We build upper-limb prostheses and sell them from a catalogue to clinics, which fit them to the wearer. We need an adult myoelectric hand with its forearm socket, for people who have lost a hand below the elbow and use it all day.

1. Left hand, size 7¾: no more than 85 mm across the four knuckles and 190 mm from the wrist joint's face to the longest fingertip.
2. Two muscle electrodes control it, one to close and one to open. The clinics' electrodes measure 27 × 18 × 9.5 mm and run on 7.2 V. The grip must settle round odd shapes without the wearer steering single fingers.
3. Open to 100 mm between the tips of thumb and index finger, and close fully in 1.5 s.
4. Pinch with 60 N between the thumb and two fingers.
5. With the motor off it keeps its grip, carries a 20 kg bag hooked on one bent finger, and takes 8 kg on an outstretched fingertip.
6. The wearer can open it when the battery is dead.
7. The other hand can swing the thumb through at least 60°, and it stays where it is put.
8. It fits the clinics' electric quick-disconnect wrist. The hand half has a 35.9 mm spigot with four M3 threads on a 28 mm circle; the forearm half is 46 mm across and 21 mm long.
9. Hand, socket and battery together weigh no more than 1.1 kg.
10. It draws no more than 29 W at 7.2 V, from a rechargeable pack in the forearm.
11. The forearm part must be easy to change for each wearer's stump.
12. Wearing parts are renewed at a yearly service by our own fitter.

We expect to sell 100 a year. This is a premium product: function comes before cost, but not at any price. We are a precision machining shop that also prints nylon. We can't print metal, and this volume won't pay for casting or forging tools.

**Design reasoning**

**What the loads come to**

1. A 20 kg bag pulls with 200 N. Hooked 20 mm from a knuckle it gives 200 × 0.020 = 4 N m, to be held without power. The 60 N pinch asks 30 N of each finger and 60 N of the thumb, on levers of up to about 70 mm.

**One motor for digits that stop at different times**

2. One motor drives oil to three cylinders, for index, middle finger and thumb. Oil goes to whichever digit is still free, so the grip settles by itself. A motor in each digit loses: the 24 mm motor used here is wider than the 21 mm between index and middle finger, and smaller ones need deeper gearing and a lock in each digit. One screw pulling all tendons through balance bars would also adapt, but a self-locking screw is hard to release under load with a dead battery. Oil needs only a valve.

3. The cylinders pull on their rod side at 95 bar.
   - Fingers: 9 mm bore, 4 mm rod, 51 mm² × 9.5 MPa = 485 N.
   - Thumb: 11 mm bore, 82.5 mm² × 9.5 MPa = 784 N, since it opposes two fingers.
   - Finger stroke: 90° at the knuckle and 80° at the outer joint take 6.9 × 1.57 + 4.3 × 1.40 = 16.8 mm.

4. Two gear pumps turn in line with the motor, giving 33 and 9.5 mm³ a turn. All strokes together take 2,660 mm³. The small pump alone, at the motor's no-load 7,100 rpm, needs 2.4 s. Both together at 95 bar need 9.5 × 42.5 / 2π = 64 mN m, and the motor stalls at 37 (3.9 A × 9.5 mN m/A). So both fill the cylinders, and a changeover spool dumps the large one from 12 bar. The small pump then needs 14 mN m plus friction, about 27 in all.

**Holding, releasing and overload**

5. A check valve traps the oil when the motor stops. To open, a pulse of the pump unloads the poppets and two small coils hold them up. A stud at the palm's edge pushes a 2.5 mm ball off its seat, which opens the hand without power. The same ball is the relief valve, set at 125 bar. The bag needs about 118 bar: 4 N m / 6.9 mm = 580 N, plus the return springs.

**Fingers that curl round an object**

6. Each tendon turns a drum that floats on the knuckle pin. A second tendon runs from the drum over a roller to the fingertip's pulley. Its pull rocks a lever, which tightens a steel band round the drum, so that the drum takes the base link along. With a drum fixed to the link, the second tendon couldn't move the fingertip at all.

7. The tendons are 1.5 mm cords of braided UHMWPE. The smallest sheave bends them to 7 mm, where even a 0.05 mm steel wire sees 200,000 × 0.05 / 7 = 1,430 MPa before any pull. Twelve parts of 300 N line, at an assumed 65 % for eyes and splice, hold 2,340 N: 2.3 times the thumb's pull when the shared oil reaches relief (82.5 × 12.5 = 1,031 N).

8. Ring and little finger share one printed fork, which a spring on the middle finger lifts; two rods curl their tips. Driving them too would need two more cylinders and more oil.

9. The thumb swings on a pack of 16 washers, keyed in turn to bracket and yoke and pressed with 100 N. With 15 sliding faces, a friction of 0.17 and a mean radius of 3.1 mm, it holds 0.8 N m. Two guide pulleys lead the tendon past this hinge.

**A palm that is also the hydraulic block**

10. Cylinders, pump barrel and valve bores are cut in one block of 7075-T6, which saves pipes and joints. Its oil passages are drilled straight, and 17 of them are plugged. Near the mouth of a finger cylinder, 1.2 mm of wall round a 10 mm bore sees 12.5 × 10 / 2.4 = 52 MPa at relief.

11. Ports open into steps or undercuts wider than the bore, so no O-ring scrapes over a port edge as it goes in. An equaliser piston takes up the rods' volume: 12.6 mm² × 45 mm = 567 mm³, against the 600 mm³ it can give. The 33 mm³ left must also take the oil's expansion with heat; fill volume and travel must be worked out for that.

**Making 100 a year**

- Milled: palm body, thumb bracket and yoke in 7075; knuckle frame, tip links and follower bracket in titanium grade 2, base links in grade 5. The base links' hollows have 2.6 mm corners for the cutter.
- Turned: drums in 7075, pulleys in nickel silver, glands in bronze, pistons in stainless steel. The piston rods, the driven digits' knuckle and outer pins and the changeover spool's land are ground.
- Gears: hobbed on their shafts in 42CrMo4.
- Bands, rods and washers: laser-cut sheet; the bands are then formed.
- Pads: moulded silicone, in simple moulds.
- Socket, liner, fork, follower tips and back cover: printed PA12, without tools, so the stump's shape can change with each order.
- Bought: motor, wrist, battery, electrodes, coils, needle bushes, seals, dowels and screws.

**Wiring**

12. The controller lies on the back of the hand behind a 4 A fuse. Supply and both signals cross the wrist on its four-pole plug. Only two leads join liner and socket, long enough to plug in with the liner right out.

**Assembly and service**

1. Plug the palm's passages; fit equaliser, pump, valves and motor.
2. Fit the finger cylinders, knuckle frame, flat pulley and hood, then the thumb's cylinder and the wrist plate.
3. Build each digit on the bench. Hang index and middle finger on their knuckle pins, with their tendons screwed into the pistons.
4. Add followers and thumb mount; fill, bleed and close the filler. Hang the thumb in the same way, then add springs, board and cover.
5. Load the liner, push it into the socket, drive two screws, and plug in the hand.

At the yearly service the tendons are renewed; the dowels through their eyes can be pushed out.

**Check against the brief**

1. Size: met. 77 mm of 85 over the knuckles, 171 mm of 190 to the middle fingertip.
2. Control and adaptive grip: met in layout; to be tested on objects.
3. Opening: met, with 100 mm asked and about 110 mm between the pads' pressing faces near the tips. Closing: to be tested. Filling takes 2,660 / 3,470 = 0.8 s at 4,900 rpm, and 78 bar about 0.3 s more; the 95 bar for the pinch takes longer.
4. Pinch: met by the fingers: 485 N × 6.9 mm = 3.3 N m, about 3 after springs and friction, against 30 N × 70 mm = 2.1. Thumb: to be tested. At 78 bar the straight thumb would have about 3.8 N m, which on 71 mm gives 53 N, 7 N too little. So the motor stops at 95 bar, for about 3 A or 22 W, and the straight thumb gives 53 × 95 / 78 = 65 N. That is 8 % to spare on estimated friction, so it must be measured at the pad, with the battery low. When the thumb is bent, its lever at the base falls under 63 mm, and at the outer joint about 670 N × 4.3 mm on 39 mm gives 74 N.
5. Grip with the motor off: to be tested for leakage. Bag: to be tested up to 20 mm from the knuckle, where by the sum above the oil holds it; missed further out, where the relief valve gives way and the bag drops. The pad of the bent tip stops a handle about 32 − 7 = 25 mm out, which takes 146 bar (200 × 25 / 6.9 = 725 N on 51 mm², plus the springs). The valve must be set at 160 bar and all that this oil loads worked out anew, above all the thumb's yoke, with 268 × 160 / 95 = 451 MPa in its worst corner against a yield of about 500. Fingertip: to be tested. I estimate 235 MPa in the lip behind the tip joint. Against a yield of 275 in grade 2 that would be a thin margin, so the base links are milled in titanium grade 5, which yields at about 830 MPa but cuts more slowly.
6. Release without power: met in force by the stud, which takes about 30 + 17 − 13 = 34 N at 95 bar (oil on its rod, ball spring, oil on the ball). Opening against the seals' drag is to be tested.
7. Thumb: met, 70° of swing against 60°; holding to be tested.
8. Wrist: met, with a 36 mm recess, four M3 on 28 mm and a 46.2 mm seat 21 mm deep.
9. Mass: about 575 + 380 = 955 g by estimate; to be weighed.
10. Power: met in a grip, about 3 A × 7.2 V = 22 W at 95 bar. Switched straight on, the motor would take 3.9 A, and both coils add 0.4 A: 4.3 × 7.2 = 31 W. So the bridge ramps the start to stay under 29 W. The 2,000 mAh pack gives 1,600 closings even at 3 A for 1.5 s each; a whole day, with opening and idling, must still be worked out.
11. Stump: met, by printing.
12. Service: met in layout. The cords' bending life and creep, and the wear of seals and brake bands, need a cycle test before release.
13. Cost: not costed; to be priced before release.

Two more weak spots stay open. Ring and little finger only follow, with a spring's force; whether that is enough is a question to you, not yet answered. The valve coils lift with about 0.3 N against a 0.1 N spring, so release depends on the pump's pulse unloading the poppets first. With the bag on, it can't: the oil stands at 118 bar and the pump stops at 95, so only the stud opens the hand. The motor's limit for that pulse must be worked out anew.

I haven't yet put the relief valve's higher setting into the model that follows. That holds up the hand's release, since a load could drop.

design.py (build123d, millimetres) builds the pieces and their assembly, and ends with product, the parts list, where each made piece names the folder of its shop programs. Its other words: bodies: what moves as one, the first standing still; joins: how the copies of a body hold; joints: a tree, each at 0 in the pose drawn; stops: copies that meet at the end of a range; loops: pins that close a linkage; couples: gears, screws, belts and cables; followers: pushed along until they touch; springs: their two ends; cables: drawn only; order: each copy with the way it comes from, and how far; show: about six seconds of the product at work; stands: false if it is held, hung or bolted down; mounted: what a wall, door or bench holds; limbs: a latch, tab or flap that bends as part of its piece; yearly: how many are made in a year; spec: the ratings, loads, sizes and flows of such a product; drives: what moves each axis; tools: tool points with their payload; harnesses: wires and cables with their ends, holds and runs, cut to length. Part 1 of 5:

FILE: design.py
"""Hydraulic myoelectric hand, left, size 7 3/4, palm up on its forearm socket.

One motor turns two gear pumps. They feed three cylinders, which pull the cables of thumb, index and middle finger.
Palm frame: origin in the index knuckle, x toward the thumb, y toward the elbow, z out of the palm.
Digit frame: origin on the pivot, x toward the tip, y toward the thumb's side, z toward the grip.
"""
import functools
import math
from bisect import bisect
from collections import namedtuple
from itertools import accumulate

from build123d import *


X, Y, Z = Vector(1, 0, 0), Vector(0, 1, 0), Vector(0, 0, 1)
# A hole. kind: drill, flat (flat bottom), ream, bore (reamed, flat bottom), tap, plug (tapped at its mouth), lead or sink (an O-ring's way into a bore),
# seat (a shallow bore), recess (an undercut of d in a bore of sink); sink: countersink across.
Bore = namedtuple("Bore", "at along d depth kind sink pitch", defaults=("drill", 0, 0))
# A turned piece along z. steps: (d, length) or (d, d at the end, length); grooves: (z, width, root d); thread: (d, pitch, from, to).
Round = namedtuple("Round", "steps grooves bores thread edge", defaults=((), (), None, 0.3))
Sheave = namedtuple("Sheave", "z width root")  # a groove with a round bottom
COARSE = {1.6: 0.35, 2: 0.4, 2.5: 0.45, 3: 0.5, 4: 0.7}
HEIGHT = 60  # index knuckle above the floor
PLAY = 0.2  # between faces that turn on each other
SEAT_2, SEAT_3 = 2.02, 2.98  # reamed: 2 mm dowels are set in retaining compound, 3 mm ones are pressed in
RELIEF, RUN_OUT = 1.1, 0.8  # at the end of a turned thread, and of a fine tapped one
RING_GROOVE = 1.3  # width for an O-ring of 1 mm cord
STILL, SLIDING, LEAD_ANGLE = 0.8, 0.87, 30  # room for that cord where it stands still and where it slides; slope of its lead-in
UNDERCUT, UNDERCUT_W = 0.4, 2.6
# Each cable is an endless strop with an eye at each end: six turns of 0.4 mm braided UHMWPE line (SK78, 300 N), spliced, twisted into one cord and pre-stretched.
CABLE, CABLE_GROOVE = 1.5, 1.6  # renewed at the yearly service
EYE_GAP, RAMP_ANGLE, RAMP_SUNK = 0.55, 60, 0.05  # under the pin for an eye the groove dips, and ramps up again both ways
DRY_BUSH, PULLEY_BUSH = (4, 5.5, 4), (6, 8, 4)  # steel-backed and lined with PTFE; both bear about 60 MPa in a full grip


def sheave(z, cable_r):
    return Sheave(z - CABLE_GROOVE / 2, CABLE_GROOVE, 2 * cable_r - CABLE)


def threaded_mouth(mouth, along, d, thread, depth, kind="lead"):
    """A fine thread in the mouth of a bore of d, and the lead-in under it."""
    return [Bore(mouth, along, thread[0], depth, "tap", pitch=thread[1]), lead_in(mouth + along * (depth + RUN_OUT), along, d, min(d + 0.6, thread[0] - thread[1] - 0.04), kind)]


def lead_in(mouth, along, d, wider, kind="lead"):
    """The cone from a wider hole down to a bore of d; "sink" where only a countersink reaches."""
    return Bore(mouth, along, d, (wider - d) / 2 / math.tan(math.radians(LEAD_ANGLE)), kind, round(wider, 2))


def step_down(mouth, along, d, depth, narrower):
    """A step of d in a bore, and the lead-in at its end."""
    return [Bore(mouth, along, d, depth - 0.5, "bore"), lead_in(mouth + along * depth, along, narrower, narrower + 0.8)]


def undercut(port, along, d):
    """A ring-shaped relief round a bore's ports, deeper than a passing O-ring stands out of its groove."""
    return Bore(port - along * (UNDERCUT_W / 2), along, d + 2 * UNDERCUT, UNDERCUT_W, "recess", d)


# ---------------------------------------------------------------- skeleton
INDEX, MIDDLE, THUMB = Vector(0, 0, 0), Vector(-21, -3.5, -1.5), Vector(11.5, 47, 23.5)
FINGER_BACK, THUMB_RAISED = 11, 82  # base links in the open hand
THUMB_YAW, THUMB_LEAN = 21, 13
LINK = 32
FINGER_TIP_SET, THUMB_TIP_SET = 15, -8  # tip links against their stops
FINGER_RANGE, FINGER_TIP_RANGE, THUMB_RANGE, THUMB_TIP_RANGE = 90, 80, 60, 65
SWING_IN, SWING_OUT = -10, 60  # the thumb faces the index finger at 0, and the gap between index and middle finger when swung in
FORK = Vector(-44, 0, -4.5)  # common knuckle of ring and little finger, in the ring finger's plane
FOLLOWERS = {"ring": Vector(31, 0, -0.5), "little": Vector(21, -14.2, -4.6)}  # outer pivots, in the fork's frame
FOLLOWER_SETS, FORK_RANGE = {"ring": 14, "little": 6}, 80
WRIST = Vector(-14, 85, -3)  # on the palm's rear face

# ---------------------------------------------------------------- base link
EAR_R, EAR_IN, EAR_OUT = 8.5, 7.3, 8.6
# A load on the open fingertip passes through the lip under the tip link's heel, and through the root of the ear that carries the stop: there the link is nearly square.
LINK_ROWS = [(0, -8.3, 8.3, -8.1, 8.1, 7, 0), (8, -8.5, 8.5, -8, 7.2, 7, 0), (15, -7.2, 7.2, -7.2, 6.3, 2.8, 0),
             (22, -6.8, 6.8, -7, 6.2, 2.6, 0), (32, -7.1, 7.1, -8.1, 6.8, 2.8, 0), (41, -7.1, 7.1, -8.5, 6.8, 2.8, 0)]
DRUM_D, BAND_T, BAND_PLAY = 15, 0.4, 0.05  # the released band stands clear of the drum
BAND_R = DRUM_D / 2 + BAND_PLAY
BAND_OUT = BAND_R + BAND_T
LINK_WALL = BAND_OUT + 0.25  # the face that looks at the drum
CAVITY_W, CAVITY_H, CAVITY_R = 9.2, 9.6, 2.6  # milled from both ends
TIP_EAR_R, TIP_SLOT_FROM, LIP_TOP, LIP_END, TIP_FACE = 7.1, 25.5, -5.4, 37, 6.9
RIDGE_IN, RIDGE_OUT, RIDGE_FROM, STOP_ANGLE = 4.8, 10.8, 4.4, -72
HORN_REACH, HORN_ANGLE, HORN_R, SPRING_Y = 13, -122, 1.8, -4.8
DROP_R, SIDE_DROP_R, DROP_TIP_R, DROP_POINT, TOP_DROP = 1.2, 1.55, 0.8, 1.3, (19.5, -1.5)  # teardrop windows
LEVER_PIVOT, ROLLER_AT = Vector(21.3, 0, 1.8), Vector(16.2, 0, 0)
LEVER_PIN, LEVER_PIN_END = (3, 12), 5.7  # bends with 610 MPa in the thumb's full grip
ANCHOR_Y, ANCHOR_Z, ANCHOR_D, ANCHOR_LENGTH, ANCHOR_TOP = 4.8, -9.2, 3.6, 3.4, -6.6  # boss for the band's fixed end
COUPLING_HOLE = Vector(11, 0, -3.8)
HORN = Vector(HORN_REACH, 0, 0).rotate(Axis.Y, -HORN_ANGLE)
LINK_HOLES = [Bore(Y * EAR_OUT, -Y, 4, 2 * EAR_OUT + 0.5, "ream"),
              *(Bore(X * LINK + way * (TIP_FACE + 0.2), -way, 3, 3.5, "ream", 4.9) for way in (Y, -Y)),
              Bore(LEVER_PIVOT - Y * TIP_FACE, Y, SEAT_3, 2 * TIP_FACE, "ream"),
              Bore(HORN - Y * EAR_OUT, Y, SEAT_2, 2, "ream"),
              Bore(COUPLING_HOLE - Y * EAR_OUT, Y, 1.3, 3.2, "flat"),
              Bore(Vector(BAND_OUT, ANCHOR_Y, ANCHOR_Z), X, 1.6, 4.2, "tap")]

# ---------------------------------------------------------------- inside a digit
DRUM_W, CABLE_R, OUTER_CABLE_R = 14.2, 6.9, 4.3  # cable radii 1.6 : 1
MAIN_Y, SECOND_Y, OUTER_Y = -0.5, -3.5, -2.8  # planes of the cables
NEEDLE_BUSH = (4, 8, 8)  # HK 0408, pressed in against a shoulder
DRUM = Round([(DRUM_D, DRUM_W)],
             [sheave(DRUM_W / 2 + y, CABLE_R) for y in (SECOND_Y, MAIN_Y)],
             [Bore(Z * DRUM_W, -Z, 7.97, (DRUM_W + NEEDLE_BUSH[2]) / 2 - 0.5, "bore", 8.6), Bore(Z * DRUM_W, -Z, 6, DRUM_W + 0.5)])
DRUM_PIN_AT, DRUM_PIN, CABLE_ENDS = Vector(-6, 0, 0), (1.5, 10), 145  # one dowel in the drum's back passes through the eyes of both cables
CHEEK_IN, CHEEK_OUT, NOSE_R, SHOULDER_R = EAR_OUT + PLAY, 11.5, 4.6, 9.3
CHEEK_EDGE_R, EDGE_R = 0.7, 1  # blends along the outer cheeks, and along the two brackets
KEY_AF, KEY_DEPTH, CHIP_ROOM = 1.5, 1.4, 0.3  # hexagon sockets of the pivots
KNUCKLE_PIN_L, OUTER_PIN_L, IDLER_PIN_L = 23.7, 13.8, 16.3
PIN_BORE, PIN_SEAT, PIN_THREAD = 3.99, 1.2, (3, 0.35)  # a knuckle pin's hardened shank bears in both cheeks; its thread only keeps it in
FAR_CHEEK_T = KNUCKLE_PIN_L - CHEEK_OUT - CHEEK_IN


def pin_seat(mouth, along):
    """In the far cheek: the seat for a knuckle pin's shank, reamed in line with the near one, and the thread behind it."""
    return [Bore(mouth, along, PIN_BORE, PIN_SEAT, "seat"), Bore(mouth + along * (PIN_SEAT + 0.5), along, PIN_THREAD[0], 2.5, "tap", pitch=PIN_THREAD[1])]


def pivot_pin(d, length, m, pitch, thread, relief, head, edge):
    """A pivot: threaded end, plain shank, countersunk head, and the pilot hole of its socket."""
    cone = (head - d) / 2
    return Round([(m, thread), (d, length - thread - cone - 0.2), (d, head, cone), (head, 0.2)], [(thread - relief, relief, round(m - 1.3 * pitch, 2))],
                 [Bore(Z * length, -Z, KEY_AF, KEY_DEPTH + CHIP_ROOM)], (m, pitch, 0, thread - relief), edge)


def barrel_pin(d, span, m, head):
    """A pivot whose whole shank bears in both ears: a countersunk head at one end, and a countersunk screw in the other."""
    cone = (head - d) / 2
    return Round([(d, span - BARREL_SHORT[m] - cone - 0.2), (d, head, cone), (head, 0.2)], bores=[Bore(Z * 0, Z, m, 3.7, "tap", m + 0.6)], edge=0.1)


BARREL_SHORT = {2: 1.1, 2.5: 1.4}  # room for the screw's head
KNUCKLE_PIN, FOLLOWER_PIN = pivot_pin(3.97, KNUCKLE_PIN_L, *PIN_THREAD, FAR_CHEEK_T - PIN_SEAT, 0.9, 5.4, 0.15), pivot_pin(2.96, OUTER_PIN_L, 2.5, COARSE[2.5], 3, 0.9, 4.2, 0.25)
OUTER_PIN, IDLER_PIN = barrel_pin(2.96, OUTER_PIN_L, 2, 4.1), barrel_pin(3.97, IDLER_PIN_L, 2.5, 4.6)
OUTER_PULLEY_D, OUTER_PULLEY_W, OUTER_RIM, HUB_D = 10, 8.8, 3.1, 5
OUTER_PULLEY = Round([(OUTER_PULLEY_D, OUTER_RIM), (HUB_D + 0.03, 2.5), (HUB_D - 0.2, 3.2)], [sheave(OUTER_PULLEY_W / 2 + OUTER_Y, OUTER_CABLE_R)],
                     [Bore(Z * OUTER_PULLEY_W, -Z, 3, OUTER_PULLEY_W + 0.5, "ream")])
KEY_AT, KEY_PIN, KEY_SEAT = Vector(-3.85, 0, 0), (1.5, 5), 1.55  # a dowel keys the pulley to the tip link
EYE_PIN_AT = Vector(3.75, 0, 0).rotate(Axis.Y, 45)  # a second one passes through the cable's eye and on into the tip link
OUTER_PULLEY_HOLES = [Bore(Vector(at.X, -at.Z), Z, KEY_SEAT, 3.4) for at in (KEY_AT, EYE_PIN_AT)]
DRUM_HOLES = [Bore(DRUM_PIN_AT, Z, KEY_SEAT, DRUM_W + 0.3)]  # right through, so that the pin can be pushed out
ROLLER_W, ROLLER_CABLE_R, ROLLER_PIN = 2.3, 3.5, (3, 8)  # as large as the link's hollow takes
ROLLER = Round([(7.1, ROLLER_W)], [sheave(ROLLER_W / 2, ROLLER_CABLE_R)], [Bore(Z * ROLLER_W, -Z, ROLLER_PIN[0] + 0.03, ROLLER_W + 0.5, "ream")], edge=0.1)
BAND_FROM, BAND_TO, BAND_SPLIT, BAND_GAP = 0.9, 6.8, 3.55, 0.3
BAND_WRAP, BAND_TAIL, BAND_END, BAND_HOLE, BAND_LEG, BAND_EYE = 325, 7.2, 2, 1.7, 0.5, 4.5  # BAND_TAIL: from the drum to the lever's screw
FIXED_EDGE, LEVER_EDGE = BAND_SPLIT + BAND_GAP / 2, BAND_SPLIT - BAND_GAP / 2
TAIL_Y = 1.95
EYE = [(-BAND_EYE / 2, -1.4), (-BAND_EYE / 2, 1), (-1.2, BAND_END), (1.2, BAND_END), (BAND_EYE / 2, 1), (BAND_EYE / 2, -1.4)]  # a tail widens round its screw
FIXED_TAIL = [(BAND_TO, 0), (BAND_TO, -5), *((ANCHOR_Y - y, ANCHOR_Z - z) for y, z in EYE), (FIXED_EDGE, -5.5), (FIXED_EDGE, -BAND_LEG), (BAND_FROM, -BAND_LEG), (BAND_FROM, 0)]
LEVER_TAIL = [(BAND_FROM, 0), (BAND_FROM, 4.4), *((TAIL_Y + y, BAND_TAIL + z) for y, z in EYE), (LEVER_EDGE, 4.4), (LEVER_EDGE, BAND_LEG), (BAND_TO, BAND_LEG), (BAND_TO, 0)]
LEVER_ROCK = 2.5  # the band is tight after 1.8 degrees
LEVER_FROM, LEVER_TO, LEVER_EYE_R, ROLLER_EYE_R, LEVER_PAD = -1.5, 3.4, 2.5, 2.7, 4
HEAD_R, HEAD_FROM, HEAD_TO = 5.2, -1.3, 1.2  # the tip link's eye
COLLAR_FROM, COLLAR_T, COLLAR_TOP, GUSSET = 8, 2, 4.7, 4.2
STEM_ANGLE, STEM_W, STEM_T, STEM_LENGTH, STEM_TAPER, STEM_NOSE_R = 24, 7, 5, 35, 22, 1.4
BEADS_AT, BEAD_R, BEAD_DEPTH = (19.8, 30.8), 1.8, 0.6  # two beads in the pad snap into notches of the stem
# The tip springs hold the tips straight until something stops the base link: 7 to 21 N mm, at 1000 MPa in the curled finger.
TIP_SPRING_WIRE, TIP_SPRING_R, TIP_SPRING_Y, TIP_SPRING_PITCH, TIP_SPRING_LEG = 0.6, 4.7, 4.2, 0.62, 4.8
TIP_SPRING_COILS, TIP_SPRING_SLOPE, TIP_SPRING_LEAVES, TIP_SPRING_PRELOAD = 4, -5, 24, 45
TIP_SPRING_WRAP = TIP_SPRING_COILS * 360 + TIP_SPRING_SLOPE + TIP_SPRING_LEAVES
SPRING_ARBOR = Round([(7.9, OUTER_PULLEY_W / 2 - HEAD_TO)], bores=[Bore(Z * 0, Z, HUB_D - 0.1, 3.7)])
PAD_ROWS = [(-6, -7.4, 7.4, -7.4, 7.4, 2.4), (4, -7.6, 7.6, -7.6, 7.2, 2.3), (15, -7.2, 7.2, -7.6, 6.2, 2.2), (26, -6.8, 6.8, -5.2, 7.2, 2.2), (38.5, -6.2, 6.2, -3, 7.8, 2.1)]
THUMB_PAD_ROWS = [(-7, -8, 8, -10.5, 7, 2.3), (4, -9.4, 9.4, -10.5, 9, 2.3), (16, -9.4, 9.4, -8.5, 9.5, 2.2), (27, -8.4, 8.4, -6.5, 8, 2.2), (40, -7, 7, -5.5, 6.5, 2.1)]
PAD_DOME, PAD_STRETCH = 7, 0.2

# ---------------------------------------------------------------- ring and little finger
FOLLOWER_ROWS = [(-22, -6.8, 6.8, -6.6, 6.2, 2.5), (-12, -6.4, 6.4, -6.2, 5.4, 2.4), (0, -6.9, 6.9, -6.4, 6, 3), (10, -6.9, 6.9, -6.4, 6, 3)]  # from the outer pivot
FOLLOWER_ROOT = (-7.4, 7.4, -6.6, 6.6, 2.8)
FOLLOWER_TIP_ROWS = [(-5, -6.8, 6.8, -6, 6.4, 2.6), (3, -6.4, 6.4, -5.8, 5.4, 2.3), (12, -5.6, 5.6, -4.8, 5.8, 2.1), (21, -5.3, 5.3, -2.6, 7.6, 2.1), (30.5, -4.6, 4.6, -1.2, 7.2, 2.1)]
FOLLOWER_TIP_ANGLE, FOLLOWER_EAR_R, FOLLOWER_SLOT, FOLLOWER_HEAD_R = 24, 6.6, 7.8, 5.8
FORK_EARS, FORK_EAR_T, FORK_EAR_R, FORK_EAR_DROOP, FORK_THROAT = (6.1, -21.4), 2, (6.6, 4.8), (0, 35), 5.4
FOLLOWER_BASE, FOLLOWER_NECK, CRANK_BOSS_R = FOLLOWER_EAR_R + 0.4, (-3.2, 4.5), 2.4
FORK_CHIN = [(3, -3.5), (FOLLOWER_BASE, -3.5), (FOLLOWER_BASE, -10), (3, -10)]  # in the tip's frame: the open tip butts on it, so that a push doesn't load the rod
FORK_HEEL = 5  # the face that rests on the bracket's shoulders in the open hand
FORK_MOUTH = [(-9, -14), (FORK_HEEL, -14), (FORK_HEEL, 0), (9, 9), (-9, 9)]
FORK_SPUR, FORK_SPURS, FORK_SPUR_T = [(FORK_HEEL, -2.5), (FORK_HEEL, -8.5), (7.5, -8.5), (14, -2.5)], (2.5, -19.3), 3.5  # lengthen that face
FORK_WEB = (Vector(8.5, -7.2, -2.5), 6.5, 6)  # joins the two links: middle, across, length
ROD_T, ROD_W, ROD_EYE_R, ROD_HOLE, ROD_Y, ROD_SLOT, ROD_KNEE = 1.2, 2.4, 1.9, 2.03, -2.4, 1.9, Vector(-8, 0, 4.2)
ROD_ANCHOR, ROD_CRANK = Vector(2, 0, -3.2), Vector(3, 0, 3)  # on the bracket and on the tip
CRANKS = {finger: at + ROD_CRANK.rotate(Axis.Y, -FOLLOWER_SETS[finger]) for finger, at in FOLLOWERS.items()}
OVAL_AT, OVAL = -7.5, (3.4, 2.4)
COUPLING_WIRE, COUPLING_R, COUPLING_PITCH, COUPLING_Y, COUPLING_BEND = 1.1, 6.3, 1.12, -11.25, 2.2  # stays elastic if the followers are held while the middle finger closes
COUPLING_PIN = Vector(16.5, 5, -1.3)
COUPLING_SLOT = (Vector(17.4, 0, -1.3), 3.8, 1.4, 3.4)  # middle, length, width, floor
BRACKET_EARS, BRACKET_EAR_T, BRACKET_EAR_R, SHOULDER_FOOT = (-40, -63.1), 1.8, 5, -13
BRACKET_FRONT, BRACKET_BACK, BRACKET_TOP, BRACKET_FOOT, BRACKET_WINDOW = 4.8, 8.4, 1, (22.3, 2.2), (19, 4.6)
BAR_HOLES = (BRACKET_EARS[1] + BRACKET_EAR_T, BRACKET_EARS[0])  # a small blind hole at each end of the top bar

# ---------------------------------------------------------------- cylinders: the fingers' dip toward the wrist
DIP = 15
SLOPE = Plane(origin=(0, 0, 0), x_dir=X, z_dir=Z.rotate(Axis.X, -DIP))  # y along the finger cylinders
ALONG = SLOPE.y_dir
FINGER_AXES = [(k.X + MAIN_Y, k.dot(SLOPE.z_dir) + CABLE_R) for k in (INDEX, MIDDLE)]
BODY_FACE, FINGER_BORE, FINGER_DEPTH, FINGER_BARREL_D = 26, 9, 43.5, 12.4
THUMB_MOUTH, THUMB_BORE, THUMB_DEPTH, THUMB_BARREL_D = Vector(-14, 47.5, 8.5), 11, 39, 15.2  # balances both fingers
THUMB_REAR = Vector(THUMB_MOUTH.X, WRIST.Y, THUMB_MOUTH.Z)
FINGER_MOUTHS = [SLOPE.from_local_coords((x, BODY_FACE, z)) for x, z in FINGER_AXES]
ROD_D, GLAND_L, GLAND_FLANGE, GLAND_PILOT, PISTON_HEAD, FINGER_COLLAR, THUMB_COLLAR = 4, 7, 1, (6, 1), 3.3, 2, 2.6
# The cylinders are bored in steps, and each port opens into a step that is wider than the O-rings which pass it
GLAND_BORE, CAP_BORE, GLAND_WAIST, FINGER_STEP, THUMB_STEPS = 10, 12.5, (8, 1.2), 8.8, (9.8, 31.4)
# A cable's coupling is a stud with a slotted head; the strop is wound round a thimble that bridges the slot. It follows the rod into the gland
COUPLING_STUD, COUPLING_HEAD, COUPLING_FLATS, ROD_SUNK = 4.6, 6, 3, 3.5
THIMBLE_D, THIMBLE_AT = 1.8, COUPLING_STUD + COUPLING_HEAD - 1.5
FINGER_STROKE, THUMB_STROKE, OIL_BAR, RELIEF_BAR, CLOSING_TIME = 16.8, 11.5, 95, 125, 1.2
FINGER_SEAT, THUMB_SEAT = (GLAND_L + collar + PISTON_HEAD for collar in (FINGER_COLLAR, THUMB_COLLAR))  # of the springs, from the cylinder's mouth


def gland(length, collar, waist=()):
    front, rear = (sum(step[-1] for step in steps) for steps in (collar, waist))
    return Round([*collar, (GLAND_BORE - 0.04, length - front - rear), *waist], [(front + 0.8, RING_GROOVE, GLAND_BORE - 2 * STILL)], [Bore(Z * length, -Z, ROD_D, length + 0.5, "ream", 4.6)])


def piston(bore, stroke, depth, collar):
    """Rod, tapped for the cable's coupling; collar, head, and a tail that guides the spring and ends the stroke."""
    rod = stroke + GLAND_L - ROD_SUNK
    return Round([(ROD_D - 0.04, rod), (5.5, collar), (bore - 0.06, PISTON_HEAD), (6.5, depth + 0.5 - ROD_SUNK - rod - collar - PISTON_HEAD)],
                 [(rod + collar + 1, RING_GROOVE, bore - 2 * SLIDING)], [Bore(Z * 0, Z, 3, COUPLING_STUD + 1, "tap")])


THUMB_WALL = 1.5  # the thumb's gland goes in from the wrist, against this wall
FINGER_GLAND = gland(GLAND_L + GLAND_PILOT[1], [(GLAND_PILOT[0] - 0.04, GLAND_PILOT[1]), (GLAND_BORE + 0.9, GLAND_FLANGE)], [GLAND_WAIST])  # the two pilots locate the knuckle frame
THUMB_GLAND = gland(GLAND_L, [(5.7, THUMB_WALL), (GLAND_BORE - 0.8, GLAND_BORE - 0.04, 0.7)])
CAP_THREAD, CAP_SUNK, CAP_NOSE, CAP_PILOT, CAP_FLOOR, CAP_FLATS, CAP_FLATS_L = (14, 0.5), 7, 4.4, (12, 3.8), 1.8, 11, 1.5  # screwed in; its floor stops the piston, and its pilot locates the wrist plate
CAP_L = CAP_SUNK + CAP_PILOT[1]
THUMB_CAP = Round([(CAP_BORE - 0.04, CAP_NOSE), (CAP_THREAD[0], CAP_SUNK - CAP_NOSE - PLAY), (CAP_PILOT[0] - 0.04, CAP_PILOT[1] + PLAY)], [(0.6, RING_GROOVE, CAP_BORE - 2 * STILL)],
                  [Bore(Z * 0, Z, 9.9, CAP_L - CAP_FLOOR, "flat")], (*CAP_THREAD, CAP_NOSE, CAP_SUNK - PLAY), 0.2)
ROD_SEAL = (4.5, RING_GROOVE, ROD_D - 0.04 + 2 * SLIDING)  # groove inside the glands, from the cylinder's mouth
FINGER_ROD_SEAL = (ROD_SEAL[0] + GLAND_PILOT[1], *ROD_SEAL[1:])
FINGER_PISTON, THUMB_PISTON = piston(FINGER_BORE, FINGER_STROKE, FINGER_DEPTH, FINGER_COLLAR), piston(THUMB_BORE, THUMB_STROKE, THUMB_DEPTH, THUMB_COLLAR)
CABLE_COUPLING = Round([(3, COUPLING_STUD), (3.6, COUPLING_HEAD)], [(COUPLING_STUD - RELIEF, RELIEF, 2.4)], thread=(3, 0.5, 0, COUPLING_STUD - RELIEF), edge=0.2)

# ---------------------------------------------------------------- pump: in line with the motor, inside
PUMP = Vector(-47, 0, 0)
BARREL = [(0, 9), (4.2, 9), (4.8, 9.6), (4.8, 11), (7.4, 11), (8.4, 12), (9.4, 24), (10.1, 44.6), (10.7, 45.4), (10.7, 46.7), (10.4, 47), (0, 47)]  # radius, y; a bead at the mouth
BARREL_NOSE, BARREL_END, PUMP_BORE, PUMP_THREAD, EQUALISER_BORE, EQUALISER_FLOOR, VENT_D = 9, 47, 16, (18, 0.75), CAP_BORE, 12.6, 4.6
LOW_AT, HIGH_AT, HEAD_AT, HEAD_END = 27, 34, 40, 54  # front faces of the two stages and of the head
LOW_WIDTH, HIGH_WIDTH, MODULE, TEETH, HELIX, BACKLASH, JOURNAL, STUB = 4, 1.2, 0.3, 14, 15, 0.03, 2.5, 1.5  # 33 and 9.5 mm3 a turn
TIP_PLAY, END_PLAY, JOURNAL_PLAY = 0.02, 0.01, 0.01  # ground: with ISO VG 32 oil at 78 bar, a quarter of the small stage's flow slips back
PORT_D, PORT_BELOW = 1.2, 1  # a stage's outlet, under its face
HIGH_CENTRES = MODULE * TEETH
LOW_CENTRES = HIGH_CENTRES / math.cos(math.radians(HELIX))
PUMP_BOLTS, PUMP_DOWEL, INLET_X = [(3.8, -3.4), (-4.7, 2.2)], (-3.6, -3.6), -1.8
LAP, LAP_AT, MOTOR_LAP_AT, FLOAT = 1.4, 35.3, 49.5, 0.1  # half-lap joints with end float
EQUALISER_AT, EQUALISER_L, EQUALISER_TRAVEL = 21.4, 3.2, 4.9
EQUALISER = Round([(EQUALISER_BORE - 0.06, EQUALISER_L)], [(0.95, RING_GROOVE, EQUALISER_BORE - 2 * SLIDING)], [Bore(Z * 0, Z, 8.8, 2, "flat")])
SEAL_AT, SHAFT_SEAL, PUMP_GROOVE = 45, (JOURNAL - 0.2, 6, 2.5), (0.5, RING_GROOVE, PUMP_BORE - 2 * STILL)
FLANGE_D, FLANGE_T, FLANGE_NOSE, MOTOR_PCD = 26, 2.5, 3.5, 16
MOTOR_D, MOTOR_L, MOTOR_PILOT, BRUSH_ANGLE, SENSOR_ANGLE = 24, 27, (7, 1), 35, 65
MOTOR_AT, LEADS_AT, OUTLET_H = HEAD_END + FLANGE_T, MOTOR_L - 4.5, 1.2
HEAD_THREAD_L, FLANGE_PILOT, FLANGE_NECK, LOCK_AT = 3.8, 10, 9.7, 1.6
LOCK_ANGLES = (85, 145)  # the motor is turned on its pilot until its leads lie right, then locked by two set screws; their holes are marked with the head screwed home
PUMP_HEAD = Round([(PUMP_BORE - 0.04, BARREL_END - HEAD_AT - HEAD_THREAD_L), (PUMP_THREAD[0], HEAD_THREAD_L), (21, HEAD_END - BARREL_END)], [PUMP_GROOVE, (5.9, RELIEF, PUMP_THREAD[0] - 1)],
                  [Bore(Z * 14, -Z, JOURNAL, 14.5, "ream"), Bore(Z * 14, -Z, 6, HEAD_END - SEAL_AT, "bore"), Bore(Z * 14, -Z, FLANGE_PILOT, FLANGE_NOSE + 0.2, "bore")],
                  (*PUMP_THREAD, BARREL_END - HEAD_AT - HEAD_THREAD_L, 5.9))
MOTOR_FLANGE = Round([(FLANGE_PILOT - 0.02, FLANGE_NOSE), (FLANGE_D, FLANGE_T)], [(LOCK_AT - 1.1, 2.2, FLANGE_NECK)], [Bore(Z * 0, Z, MOTOR_PILOT[0], 6.5, "ream")])
LOCK_WAYS = [Vector(1, 0, 0).rotate(Axis.Z, angle) for angle in LOCK_ANGLES]
LOCK_Z = HEAD_END - FLANGE_NOSE + LOCK_AT
FLANGE_HOLES = [Bore(Vector(0, way * MOTOR_PCD / 2, FLANGE_NOSE), Z, 2.2, 3, "drill", 4.7) for way in (1, -1)]


def pump_plate(length, width):
    """One stage: bearing wall with its O-ring, then the gear chamber, waisted to lead the oil round to the port."""
    waist = max(width, 2 * PORT_BELOW) + 0.2
    return Round([(PUMP_BORE - 0.04, length - waist), (PUMP_BORE - 1, waist)], [PUMP_GROOVE], edge=0.15)


def plate_holes(length, width, centres):
    top = Z * length
    through = [Bore(top + Y * centres, -Z, JOURNAL, length + 0.3, "ream")]
    blind = [Bore(top + Y * HIGH_CENTRES, -Z, JOURNAL, width + STUB + 0.1, "bore"), Bore(Y * LOW_CENTRES, Z, JOURNAL, STUB + 0.1, "bore")]
    return [Bore(top, -Z, JOURNAL, length + 0.3, "ream"), *(through if centres == LOW_CENTRES else blind),
            Bore(top + Vector(INLET_X, centres / 2), -Z, 1.4, length + 0.3), Bore(top + Vector(*PUMP_DOWEL), -Z, SEAT_2, length + 0.3, "ream"),
            *(Bore(top + Vector(*at), -Z, 1.8, length + 0.3) for at in PUMP_BOLTS),
            Bore(Vector(PUMP_BORE / 2 - 0.5, centres / 2, length - max(width / 2, PORT_BELOW)), -X, PORT_D, 6.5)]


LOW_STAGE, HIGH_STAGE = (HIGH_AT - LOW_AT, LOW_WIDTH, LOW_CENTRES), (HEAD_AT - HIGH_AT, HIGH_WIDTH, HIGH_CENTRES)
HEAD_HOLES = [Bore(Y * HIGH_CENTRES, Z, JOURNAL, 2.4, "ream"), Bore(Vector(*PUMP_DOWEL), Z, SEAT_2, 3, "ream"), *(Bore(Vector(*at), Z, 1.6, 3.6, "tap") for at in PUMP_BOLTS),
              Bore(Vector(INLET_X, HIGH_CENTRES / 2), Z, 1, SEAL_AT - HEAD_AT - 0.4),  # drains the shaft seal to the inlet
              *(Bore(way * 10.5 + Z * (LOCK_Z - HEAD_AT), -way, 2.5, 6.5, "tap") for way in LOCK_WAYS),
              *(Bore(Vector(way * 7.6, 0, HEAD_END - HEAD_AT), -Z, 2, 2.5) for way in (1, -1))]  # for a pin spanner
# Gears, cut on their shafts: front journal, face width, rear journal, helix angle.
Gear = namedtuple("Gear", "front width rear helix")
LOW_DRIVER, LOW_IDLER = Gear(2.8, LOW_WIDTH, LAP_AT + LAP - HIGH_AT, HELIX), Gear(2.8, LOW_WIDTH, STUB, -HELIX)
HIGH_DRIVER, HIGH_IDLER = Gear(HEAD_AT - HIGH_WIDTH - LAP_AT - FLOAT, HIGH_WIDTH, MOTOR_LAP_AT + LAP - HEAD_AT, 0), Gear(STUB, HIGH_WIDTH, 2.2, 0)

# ---------------------------------------------------------------- valves and passages
GALLERY, PLUG_L, PLUG_SUNK = 2.05, {2.5: 2.5, 3: 3, 4: 4}, {2.5: 0, 3: 1, 4: 0}  # drilled and plugged
SUCTION_Y, LOW_Y, HIGH_Y, RISER_Y, RETURN_Y, THUMB_RETURN_Y = 25.7, 31.8, 38.8, 56.5, 62, 76.5
UPPER_Z, PRESSURE_Z, KEEL_Z = 1.5, -9, -11.5
LINK_X, PRESSURE_X, RISER_X, RETURN_X, THUMB_RETURN_X = -9.6, -13, -12, -35.5, -18
RETAINING, LOCKING = Vector(-29, 47.8, UPPER_Z), Vector(-9.7, 65.5, -4)  # mouths of the two magnet-held check valves
# A pulse of the pump takes the oil's load off a poppet; its coil then lifts it, with 0.3 N against the spring's 0.1, and holds it while the pump runs back.
VALVE_DEPTH, VALVE_BORE, VALVE_THREAD, VALVE_NOSE, VALVE_SPIGOT, VALVE_COLLAR = 10.5, 6, (7, 0.5), 7.4, 4.5, 1.5
COIL, VALVE_TUBE, POLE, POLE_SPIGOT = (4.6, 9, 10), (3.5, 4.5), 14.4, 1.5  # the sleeve is not magnetic, so the flux crosses from poppet to pole, mid-coil
VALVE_SLEEVE = Round([(VALVE_BORE - 0.04, VALVE_SPIGOT), (VALVE_THREAD[0], VALVE_NOSE - VALVE_SPIGOT), (9, VALVE_COLLAR), (VALVE_TUBE[1], POLE + POLE_SPIGOT - VALVE_NOSE - VALVE_COLLAR)],
                     [(0.6, RING_GROOVE, 4.5), (VALVE_NOSE - RELIEF, RELIEF, 6.2)],
                     [Bore(Z * 0, Z, VALVE_TUBE[0], POLE + POLE_SPIGOT + 0.5, "ream")], (*VALVE_THREAD, VALVE_SPIGOT, VALVE_NOSE - RELIEF), 0.2)
CLIP_AT = VALVE_NOSE + VALVE_COLLAR + COIL[2] - POLE
POLE_L = CLIP_AT + 3.9  # welded into the sleeve; a key in its socket screws the valve in
VALVE_POLE = Round([(VALVE_TUBE[0] - 0.02, POLE_SPIGOT), (VALVE_TUBE[1], POLE_L - POLE_SPIGOT)], [(CLIP_AT, 0.65, 3.2)], [Bore(Z * POLE_L, -Z, 2, 1.8 + CHIP_ROOM)], edge=0.1)
POPPET_D, POPPET_SUNK, POPPET_LIFT, POPPET_POCKET = 3.3, (GALLERY - 1.25) / 2, 0.45, 5
POPPET_L, POPPET_CONE = POPPET_SUNK + VALVE_DEPTH - VALVE_NOSE + POLE - POPPET_LIFT, (POPPET_D - 1.25) / 2
POPPET = Round([(1.25, POPPET_D, POPPET_CONE), (POPPET_D, POPPET_L - POPPET_CONE)], bores=[Bore(Z * POPPET_L, -Z, 1.7, POPPET_POCKET, "flat")], edge=0.1)
KEEL_FACE, CHANGEOVER_END, CHANGEOVER_AT, CHANGEOVER_LIFT, KEEL_FOOT = 11, 40.5, 26.2, 1.5, -18.2  # starts to dump the large pump at 12 bar
CHANGEOVER_NOSE = CHANGEOVER_AT - KEEL_FACE - PLUG_L[3] - CHANGEOVER_LIFT  # runs through the spring and stops on the setting screw
CHANGEOVER_SPOOL = Round([(1.3, CHANGEOVER_NOSE), (2.49, 11.5), (1.4, 3.5)], [(CHANGEOVER_NOSE + 1, 7.2, 1.6)], edge=0.1)
# The release is a ball that a spring holds on its seat. Oil over RELIEF_BAR lifts it, and so does the spool when its stud is pushed.
RELEASE, RELEASE_BACK = Vector(9.5, RISER_Y, -17.6), Vector(-30, RISER_Y, -17.6)
RELEASE_TRAVEL, RELEASE_GAP, RELEASE_PORT_X, RELEASE_PIN_X, RELEASE_SEAT_X, RELEASE_SEAL_X = 0.9, 0.2, -19, 6.8, -14.2, -5.5
# 20 kg hooked on one bent finger, 20 mm from its knuckle, pull 580 N on the cable; with the return springs that is 118 bar.
BALL_D, THROAT_D, PUSH_ROD_D, RELEASE_BORE = 2.5, 1.3, 2, 4
BALL_X = RELEASE_SEAT_X - math.sqrt(BALL_D ** 2 - THROAT_D ** 2) / 2
SPOOL_X = BALL_X + BALL_D / 2 + RELEASE_GAP
RELEASE_SPOOL = Round([(1, 3), (PUSH_ROD_D - 0.03, 10.5), (RELEASE_BORE - 0.04, RELEASE.X + RELEASE_TRAVEL + PLAY - SPOOL_X - 13.5), (5.6, 5.9)],
                      [(RELEASE_PIN_X - 1 - SPOOL_X, RELEASE_TRAVEL + 2, 2.4)], edge=0.2)
RELEASE_BUSH = Round([(3.8, 0.6), (3.8, RELEASE_BORE + 0.03, 0.4), (RELEASE_BORE + 0.03, 3)], bores=[Bore(Z * 0, Z, PUSH_ROD_D + 0.02, 4.5, "ream")], edge=0.1)  # keeps the rod's seal in its pocket

# ---------------------------------------------------------------- palm body
DECK, BELLY, PAD_X, PAD_Z, BOARD_Z = 5.5, -15.5, (-1.8, 5), -17.5, -25
SLOPED_BLOCKS = [((-23, 0), (18, 66), (BELLY, -3)), ((-35, -20), (18, 44), (BELLY, 3.7)),  # core between the finger cylinders
                 ((-25.6, 3), (18, 65.5), (-9, DECK)),  # deck under the thumb cylinder
                 (PAD_X, (18, RELEASE.Y), (PAD_Z, -4))]  # seat of the thumb bracket
BODY_BLOCKS = [((-42, -22), (28.2, BARREL_END), (-10.9, 3.7)), ((-42, -31.5), (24, 30), (-10, 3.7)),  # web to the pump
               ((-52, -32), (22.5, BARREL_END), (BELLY, -5)),  # keel with the changeover valve
               ((-50.3, -43.7), (22.5, 41.5), (KEEL_FOOT, -12)),  # rib that keeps its plugs' threads out of the spool's bore
               ((-54.3, -39.7), (KEEL_FACE, BARREL_END), (BELLY, -2)),  # seat of the follower bracket
               ((-40.5, -20), (42, 67), (BELLY, -8)),  # return passage
               ((-23.6, -14), (60, WRIST.Y), (BELLY, 4)),  # rear leg
               ((-13.7, -7.4), (42.8, 49.6), (-21.5, -12)), ((-22.6, -16.9), (39.7, 45.3), (-20.9, -12)), ((-1.5, 5), (65, 82.8), (-15.3, -9.5)),  # lugs for the spring posts
               ((-6.9, 5), (60, 73.2), (RELEASE.Z, -4)), ((-27.9, -14), (RISER_Y, 70.4), (-20.6, -8))]  # ends of the finger cylinders
FILLS = [((-30.6, -24), (29.4, 37), (3, 4.85)), ((-21.5, -6.5), (THUMB_MOUTH.Y, LOCKING.Y), (3, THUMB_MOUTH.Z)),  # where no cutter reaches
         ((-21.5, -6.5), (60, WRIST.Y), (-2, THUMB_MOUTH.Z)), ((-40, -36.6), (23.4, 27), (3, 4.85)),
         ((-20.9, 4.9), (52.75, 65.9), (RELEASE.Z, -14)), ((-29.9, -20), (52.75, 60.25), (RELEASE.Z, -12)),
         ((-29.9, -14.1), (58, 65.9), (-19.4, -12)), ((-25.6, -22), (60, WRIST.Y), (BELLY, -3.5)), ((-21.4, -16.2), (69, 72), (-20.6, BELLY))]
VALVE_FOOT = [(-36.2, 42), (-36.2, 46.9), (-24, 57), (-24, 42)]
REAR_FLANGE = [(-31.5, 11), (-25, 19.5), (-12, 18), (3, 11.5), (3.1, 6.7), (-12, 1), (-16, -4), (-16, -17), (-30.8, -20.6), (-33.2, -14.9), (-24, -9), (-24, 6)]
COIL_ROOM = (9.8, 21)
BLOCK_R, MOTOR_ROOM = 1.5, 27
REAR_FLANGE_T, REAR_LUG_R, REAR_COLLAR, REAR_RIB = 3.5, 3.2, (16.8, 2.5), (1.4, 0.8)  # collar: across, long; rib: wide, high
WRIST_SCREWS = [(-29.5, 12.5), (-24, 17), (1.5, 9), (-31.5, -17.5)]
BUMPS, BUMP_ANGLE, BUMP, BUMP_R = (27, 35.4), 45, 7.4, 11.4  # diamond bosses over the pump's ports
PIPE, PIPE_BEND = [Vector(-41, 23.4, 2), Vector(-30.6, 23.4, 2), Vector(-30.6, 38, 2)], 6  # stands on a rib
PIPE_D, VALVE_BOSS_D, BOSS_WALL, RELEASE_BOSS_D = 5.6, 9.2, 1.35, 7.6
FILLER, FILLER_AIM, FILLER_NECK = Vector(-2.7, 33.7, 16.8), Vector(-10.4, 62, 9), 4.6
FILLER_WAY = (FILLER_AIM - FILLER).normalized()
DECK_POST, DECK_POST_D, DECK_POST_H = Vector(-2.2, 33.3, DECK), 4, 3.6  # stands under the filler's cap; its back is flat
FILLER_CAP = Round([(10.2, 1.4), (10.2, 8.8, 0.7)], bores=[Bore(Z * 2.1, -Z, 2.7, 2.6, "drill", 5.6)])
BOARD_POSTS = [(-33, 47), (-10, 47), (-18.8, 72)]
POST_D = 5
FOOT_SCREWS, FOOT_DOWELS, HOOD_FOOT = [(1.6, 37.8), (1.6, 49.4)], [(1.6, 34.2), (1.6, 45)], Vector(-23.4, 43.4, DECK)
BRACKET_DOWEL, WRIST_DOWEL, DOWEL, DOWEL_SUNK = Vector(-51.4, 20.2, BELLY), Vector(-20.5, WRIST.Y, -4), (2, 6), 3.4
DOWELS = [*((Vector(*at, PAD_Z), Z) for at in FOOT_DOWELS), (BRACKET_DOWEL, Z), (WRIST_DOWEL, -Y)]
FRAME_T = 3
FRAME_SCREWS = [(1.6, -1.6, 3), (-19.4, -4, 3), (-15, 8.3, 2.5)]  # across, height on the slope, thread
FINGER_PORT = SLOPE.from_local_coords((5.8, BODY_FACE + GLAND_L + 0.5, 2.5))
BARREL_SIDE, RELEASE_FOOT = PUMP.X - 11, -22.8
CROSSOVER, SUCTION_MOUTH = Vector(1.6, HIGH_Y, 3.5), Vector(RETURN_X + 5.2, SUCTION_Y, KEEL_Z - 5.2)
# Passages that end in a plug: mouth, far end, the plug's thread.
PASSAGES = [(Vector(BARREL_SIDE, LOW_Y, UPPER_Z), Vector(RETAINING.X - 0.4, LOW_Y, UPPER_Z), 2.5),  # large pump to the retaining valve's seat
            (Vector(BARREL_SIDE, HIGH_Y, UPPER_Z), Vector(RETAINING.X - 1, HIGH_Y, UPPER_Z), 2.5),  # small pump to its chamber
            (CROSSOVER, Vector(RETAINING.X + 2.2, HIGH_Y, UPPER_Z), 2.5),  # on across the palm
            (Vector(LINK_X, HIGH_Y + 0.3, BELLY), Vector(LINK_X, HIGH_Y + 0.3, 2.8), 2.5),  # and down to the locking valve's seat
            (Vector(RISER_X, RISER_Y, RELEASE_FOOT), Vector(RISER_X, RISER_Y, 5), 2.5),  # its chamber to thumb cylinder and release
            (Vector(PRESSURE_X, 24, PRESSURE_Z), Vector(PRESSURE_X, RISER_Y + 0.4, PRESSURE_Z), 3),  # forward
            (Vector(PRESSURE_X, FINGER_PORT.Y + 0.3, BELLY), Vector(PRESSURE_X, FINGER_PORT.Y + 0.3, FINGER_PORT.Z - 0.2), 2.5),  # up
            (FINGER_PORT, FINGER_PORT - X * 25, 2.5),  # and into both finger cylinders
            (Vector(RELEASE_PORT_X, RISER_Y, RELEASE_FOOT), Vector(RELEASE_PORT_X, RISER_Y, -12), 2.5),  # release to the return side
            *((Vector(PUMP.X, y, KEEL_FOOT), Vector(PUMP.X, y, -7), 2.5) for y in (SUCTION_Y, LOW_Y, HIGH_Y)),  # dump, inlet and pilot of the changeover
            (Vector(THUMB_RETURN_X - 0.2, WRIST.Y, KEEL_Z), Vector(THUMB_RETURN_X - 0.2, RETURN_Y, KEEL_Z), 2.5),
            (Vector(THUMB_RETURN_X, THUMB_RETURN_Y, BELLY), Vector(THUMB_RETURN_X, THUMB_RETURN_Y, 7), 2.5),  # behind the thumb's piston
            (Vector(8.1, RETURN_Y, KEEL_Z - 0.5), Vector(RETURN_X + 0.4, RETURN_Y, KEEL_Z - 0.5), 4),  # behind the fingers' pistons
            (Vector(RETURN_X, 67, KEEL_Z - 0.4), Vector(RETURN_X, SUCTION_Y - 0.5, KEEL_Z - 0.4), 4),  # forward
            (SUCTION_MOUTH, Vector(PUMP.X + 5, SUCTION_Y, -5), 3)]  # to equaliser and pump inlet
BOSSED = {0: PASSAGES[1][0], 4: PASSAGES[8][0], 14: RELEASE} | dict.fromkeys((7, 16))  # passages whose plug needs a boss, and where it joins a neighbour
CROSSING = (PASSAGES[2][1] - CROSSOVER).normalized()

GALLERY_HOLES = [Bore(CROSSOVER - CROSSING * 1.6, CROSSING, 2.6, 1.6),
                 *(Bore(a, (b - a).normalized(), m, (b - a).length, "plug") for a, b, m in PASSAGES),
                 Bore(RETAINING - Y * VALVE_DEPTH, -Y, GALLERY, RETAINING.Y - VALVE_DEPTH - LOW_Y + 0.6),
                 Bore(LOCKING - Y * VALVE_DEPTH, -Y, GALLERY, LOCKING.Y - VALVE_DEPTH - HIGH_Y + 0.6),
                 Bore(FILLER, FILLER_WAY, GALLERY, 24.2), Bore(FILLER, FILLER_WAY, 2.5, 5, "tap"),
                 Bore(Vector(PUMP.X, KEEL_FACE, KEEL_Z), Y, 2.5, CHANGEOVER_END - KEEL_FACE, "ream"),
                 Bore(Vector(PUMP.X, KEEL_FACE, KEEL_Z), Y, 3, 5, "tap")]
FINGER_BORES = [*(Bore(m, ALONG, FINGER_BORE, FINGER_DEPTH, "bore") for m in FINGER_MOUTHS),
                *(Bore(m, ALONG, GLAND_BORE + 1, GLAND_FLANGE, "flat") for m in FINGER_MOUTHS),
                *(lead_in(m + ALONG * GLAND_FLANGE, ALONG, GLAND_BORE, GLAND_BORE + 0.5) for m in FINGER_MOUTHS),
                *(hole for m in FINGER_MOUTHS for hole in step_down(m, ALONG, GLAND_BORE, FINGER_STEP, FINGER_BORE)),
                *(Bore(SLOPE.from_local_coords((x, BODY_FACE, z)), ALONG, m, 6, "tap") for x, z, m in FRAME_SCREWS)]
BRACKET_SCREWS = [Vector(PUMP.X + way * 4.6, 16, BELLY) for way in (1, -1)]
PUMP_DEPTH = BARREL_END - SUCTION_Y + 0.4
BODY_HOLES = [Bore(THUMB_REAR, -Y, GLAND_BORE, WRIST.Y - THUMB_MOUTH.Y - THUMB_WALL - 0.5, "bore"), Bore(THUMB_MOUTH + Y * THUMB_WALL, -Y, 5.85, THUMB_WALL + 0.2, "flat"),
              *threaded_mouth(THUMB_REAR, -Y, CAP_BORE, CAP_THREAD, 3.2),
              *step_down(THUMB_REAR, -Y, CAP_BORE, THUMB_STEPS[0], THUMB_BORE), *step_down(THUMB_REAR, -Y, THUMB_BORE, THUMB_STEPS[1], GLAND_BORE),
              Bore(PUMP + Y * BARREL_END, -Y, PUMP_BORE, PUMP_DEPTH, "bore"), *threaded_mouth(PUMP + Y * BARREL_END, -Y, PUMP_BORE, PUMP_THREAD, HEAD_THREAD_L),
              *(undercut(PUMP + Y * y, -Y, PUMP_BORE) for y in (LOW_Y, HIGH_Y)),
              Bore(PUMP + Y * BARREL_END, -Y, EQUALISER_BORE, BARREL_END - EQUALISER_FLOOR - 0.5, "bore"), Bore(PUMP + Y * BARREL_NOSE, Y, VENT_D, 4),
              lead_in(PUMP + Y * (BARREL_END - PUMP_DEPTH - 0.5), -Y, EQUALISER_BORE, EQUALISER_BORE + 0.8, "sink"),
              *(Bore(v, -Y, VALVE_BORE, VALVE_DEPTH - 0.5, "bore") for v in (RETAINING, LOCKING)),
              *(hole for v in (RETAINING, LOCKING) for hole in threaded_mouth(v, -Y, VALVE_BORE, VALVE_THREAD, 3.7, "sink")),
              Bore(RELEASE, -X, RELEASE_BORE, RELEASE.X - RELEASE_SEAL_X - 0.5, "bore", 4.6), Bore(RELEASE, -X, 3.65, RELEASE.X - RELEASE_SEAL_X + RING_GROOVE, "flat"),
              Bore(RELEASE, -X, PUSH_ROD_D, RELEASE.X - RISER_X, "ream"),
              Bore(RELEASE_BACK, X, 4, RELEASE_SEAT_X - 0.3 * (3.3 - THROAT_D) - RELEASE_BACK.X, "plug"), Bore(RELEASE_BACK, X, THROAT_D, RISER_X - RELEASE_BACK.X),
              *(Bore(at, way, SEAT_2, DOWEL_SUNK, "ream") for at, way in DOWELS),
              Bore(Vector(RELEASE_PIN_X, RISER_Y, RELEASE.Z - RELEASE_BOSS_D / 2), Z, SEAT_2, 2.4, "ream"),
              *(Bore(at, Z, 2.5, 6.6, "tap") for at in BRACKET_SCREWS), *(Bore(Vector(*at, PAD_Z), Z, 3, 4.8, "tap") for at in FOOT_SCREWS),
              *(Bore(Vector(*at, BOARD_Z), Z, 2, 4, "tap") for at in BOARD_POSTS), Bore(HOOD_FOOT, -Z, 2, 3.7, "tap"),
              *(Bore(Vector(x, WRIST.Y, z), -Y, 2.7, REAR_FLANGE_T + 0.2) for x, z in WRIST_SCREWS)]
SPRING_ROOM, SPRING_ROOF = 5.6, -9.4  # a channel for each finger's spring

# ---------------------------------------------------------------- knuckle frame and thumb pulley
HOOP_AT, HOOP_DEPTH, HOOP_T, HOOP_ABOVE, HOOP_CORNER, HOOP_BUMP = 6, 2.2, 1, 2.4, 3.6, 3.7
GUIDE_AT, GUIDE_D, GUIDE_ROOT, GUIDE_BORE = 12, 6, 10, 4.4
CHEEK_TAIL = [(5.5, -8), (24, -7), (29, -7), *(tuple(SLOPE.from_local_coords((0, s, CABLE_R + 0.1)))[1:] for s in (28, HOOP_AT - 0.5))]
OUTER_CHEEK_PLAN = [(CHEEK_IN, -9), (CHEEK_OUT, -9), (CHEEK_OUT, 10), (5.6, 23), (5.6, 28), (-10, 28), (-10, 20), (0, 20), (0, 14), (4.4, 14), (CHEEK_IN, 10)]
INNER_CHEEK_PLAN = [(-CHEEK_IN, -12), (-10.6, -12), (-10.6, 7.6), (-6, 20), (-6, 28), (-1, 28), (-1, 13), (-5.4, 13), (-CHEEK_IN, 7.6)]
FRAME_LUG_R, FRAME_WEB = 2.9, [(-25, 0), (-22.3, -4.6), (-17, -5), (-10, -1), (-1, -1), (4.4, -1.8), (4.4, 7), (-4, 11.3), (-15.6, 11.3), (-19, 9)]
COIL_BOSS_D, COIL_BOSS_L, INNER_CHEEK_T = 9, 3.8, 1.8
COIL_BOSS_END = CHEEK_IN + INNER_CHEEK_T + COIL_BOSS_L
FLAT_PULLEY_AT, FLAT_PULLEY_R, FLAT_PULLEY_W, AXLE_BOSS_D, AXLE_SEAT = Vector(-7, 24.5, THUMB_MOUTH.Z), 7, 3.2, 8.6, 6
PULLEY_HUB = (10, PULLEY_BUSH[2] - FLAT_PULLEY_W)  # under the pulley
PULLEY_FOOT = FLAT_PULLEY_AT - Z * (FLAT_PULLEY_W / 2 + PULLEY_HUB[1])
AXLE_D, AXLE_SUNK = 4, 4.5  # the cable pulls it toward the wrist with 1500 N, half on the frame and half on the hood, which butts on the thumb's cylinder
FLAT_PULLEY = Round([PULLEY_HUB, (15, FLAT_PULLEY_W)], [sheave(PULLEY_HUB[1] + FLAT_PULLEY_W / 2, FLAT_PULLEY_R)], [Bore(Z * PULLEY_BUSH[2], -Z, PULLEY_BUSH[1] - 0.02, 4.5, "ream")], edge=0.2)
HOOD_Z, HOOD_T, HOOD_R = 10.3, 1.5, 7.4
AXLE_L = AXLE_SUNK + HOOD_Z + HOOD_T - AXLE_SEAT
PULLEY_AXLE = Round([(AXLE_D - 0.03, AXLE_SUNK), (PULLEY_BUSH[0] - 0.03, HOOD_Z - AXLE_SEAT), (AXLE_D - 0.03, HOOD_T)], bores=[Bore(Z * AXLE_L, -Z, 2.5, 3.7, "tap")], edge=0.15)
HOOD_TUBE = [(0, 20), (3.4, 20), (3.4, 33), (7.2, 42), (7.6, THUMB_MOUTH.Y), (0, THUMB_MOUTH.Y)]  # radius, y
HOOD_WEB, HOOD_NOTCH = [(-14, 21), (-7, 25), (-1.8, 29.7), (-9, 37), (-14, 37)], [(-5, 33), (-10.2, 36), (-10.2, 48), (0, 48), (0, 33)]
HOOD_BORE, HOOD_FOOT_T, HOOD_FOOT_R = 5, 2, 2.2
HOOD_HOLES = [Bore(THUMB_MOUTH, -Y, HOOD_BORE, 28), Bore(Vector(FLAT_PULLEY_AT.X, FLAT_PULLEY_AT.Y, HOOD_Z + HOOD_T), -Z, AXLE_D, HOOD_T + 0.2, "ream"),
              Bore(HOOD_FOOT + Z * HOOD_FOOT_T, -Z, 2.2, HOOD_FOOT_T + 0.2)]
FRAME_HOLES = [Bore(INDEX + X * CHEEK_OUT, -X, PIN_BORE, 3, "ream", 5.8), *pin_seat(INDEX - X * CHEEK_IN, -X),
               Bore(MIDDLE - X * COIL_BOSS_END, X, PIN_BORE, COIL_BOSS_END - CHEEK_IN + 0.3, "ream"), Bore(MIDDLE - X * COIL_BOSS_END, X, 5.6, COIL_BOSS_END - CHEEK_OUT + 1, "flat"), *pin_seat(MIDDLE + X * CHEEK_IN, X),
               Bore(Vector(FLAT_PULLEY_AT.X, FLAT_PULLEY_AT.Y, AXLE_SEAT), -Z, AXLE_D, AXLE_SUNK, "ream"), Bore(FLAT_PULLEY_AT, -Z, PULLEY_HUB[0] + 0.6, FLAT_PULLEY_AT.Z - AXLE_SEAT, "flat"),
               *(Bore(m, -ALONG, *GLAND_PILOT, "bore") for m in FINGER_MOUTHS),
               *(Bore(SLOPE.from_local_coords((x, GUIDE_AT, z)), ALONG, 6, BODY_FACE - FRAME_T - GUIDE_AT, "flat") for x, z, m in FRAME_SCREWS[:2]),
               *(Bore(m, -ALONG, GUIDE_BORE, BODY_FACE - GUIDE_AT + 0.3) for m in FINGER_MOUTHS),
               *(Bore(SLOPE.from_local_coords((x, BODY_FACE, z)), -ALONG, m + 0.2, FRAME_T + 0.2) for x, z, m in FRAME_SCREWS)]

# ---------------------------------------------------------------- thumb mount: origin in the thumb's base joint, x along its pin
MOUNT = Pos(THUMB) * Rot(0, 0, -THUMB_YAW) * Rot(0, THUMB_LEAN, 0)
IDLER_AT, IDLER_R, IDLER_FROM, IDLER_FACE, IDLER_LUG_R = Vector(0, -11.2, -11.4), 4.3, -1.8, 11.2, 3
IDLER_L = CHEEK_IN - PLAY - IDLER_FROM
IDLER = Round([(9.4, 7.2), (6.6, IDLER_L - 7.2)], [sheave(MAIN_Y - IDLER_FROM, IDLER_R), (4.8, 1.4, 8)], [Bore(Z * 0, Z, DRY_BUSH[1] - 0.02, 11.3, "ream")], edge=0.15)
# The swing hinge: a pack of washers, keyed in turn to bracket and yoke. Two disc springs press it with 100 N, for 0.8 N m by hand.
# In a grip the cable pulls the yoke onto the pack, so that its friction grows faster than the cable's moment.
SWING, SWING_R, SWING_ROOM = Vector(7.5, 0, -20.4), 4, 4.1
WASHER_T, WASHERS, WASHER_BORE, DISC_SPRING, DISC_FITTED = 0.3, 16, 4.2, (4.2, 8, 0.3), 0.4
WASHER_TAB = [(0, 0), (SWING_R, 2.4), (SWING_R, SWING_ROOM - 0.05), (1.25, SWING_ROOM - 0.05), (1.25, 5.4), (-0.8, 5.4), (-2.8, 2.8)]  # lies under and behind the cheek's edge
SHIM_FOOT = [(0, 0), (SWING_R, -2.4), (SWING_R, 0.05 - SWING_ROOM), (-2, 0.05 - SWING_ROOM), (-2.8, -2.8)]  # stands on the bracket's leg
SWING_FRONT, PACK_FROM, BARREL_TO, SWING_REAR = -16, -11.8, 0, (1.1, 4)
PACK_TO, DISCS_TO = PACK_FROM + WASHERS * WASHER_T, BARREL_TO + 2 * DISC_FITTED
SWING_THREAD, SWING_HEAD, SWING_SHANK = (6, 0.5), 3, DISCS_TO - SWING_FRONT - 0.3
SWING_SCREW = Round([(3.97, SWING_SHANK), (SWING_THREAD[0], SWING_HEAD)], bores=[Bore(Z * (SWING_SHANK + SWING_HEAD), -Z, 2.5, 1.6 + CHIP_ROOM)],
                    thread=(*SWING_THREAD, SWING_SHANK, SWING_SHANK + SWING_HEAD))
YOKE_TAIL = [(9.7, -2.6), (5.6, -7.7), (SWING_REAR[1], -10.5), (SWING_REAR[1], SWING.Z), (SWING_FRONT + PLAY, SWING.Z), (SWING_FRONT + PLAY, -5.6), (-12, -6), (-7, -6.4)]
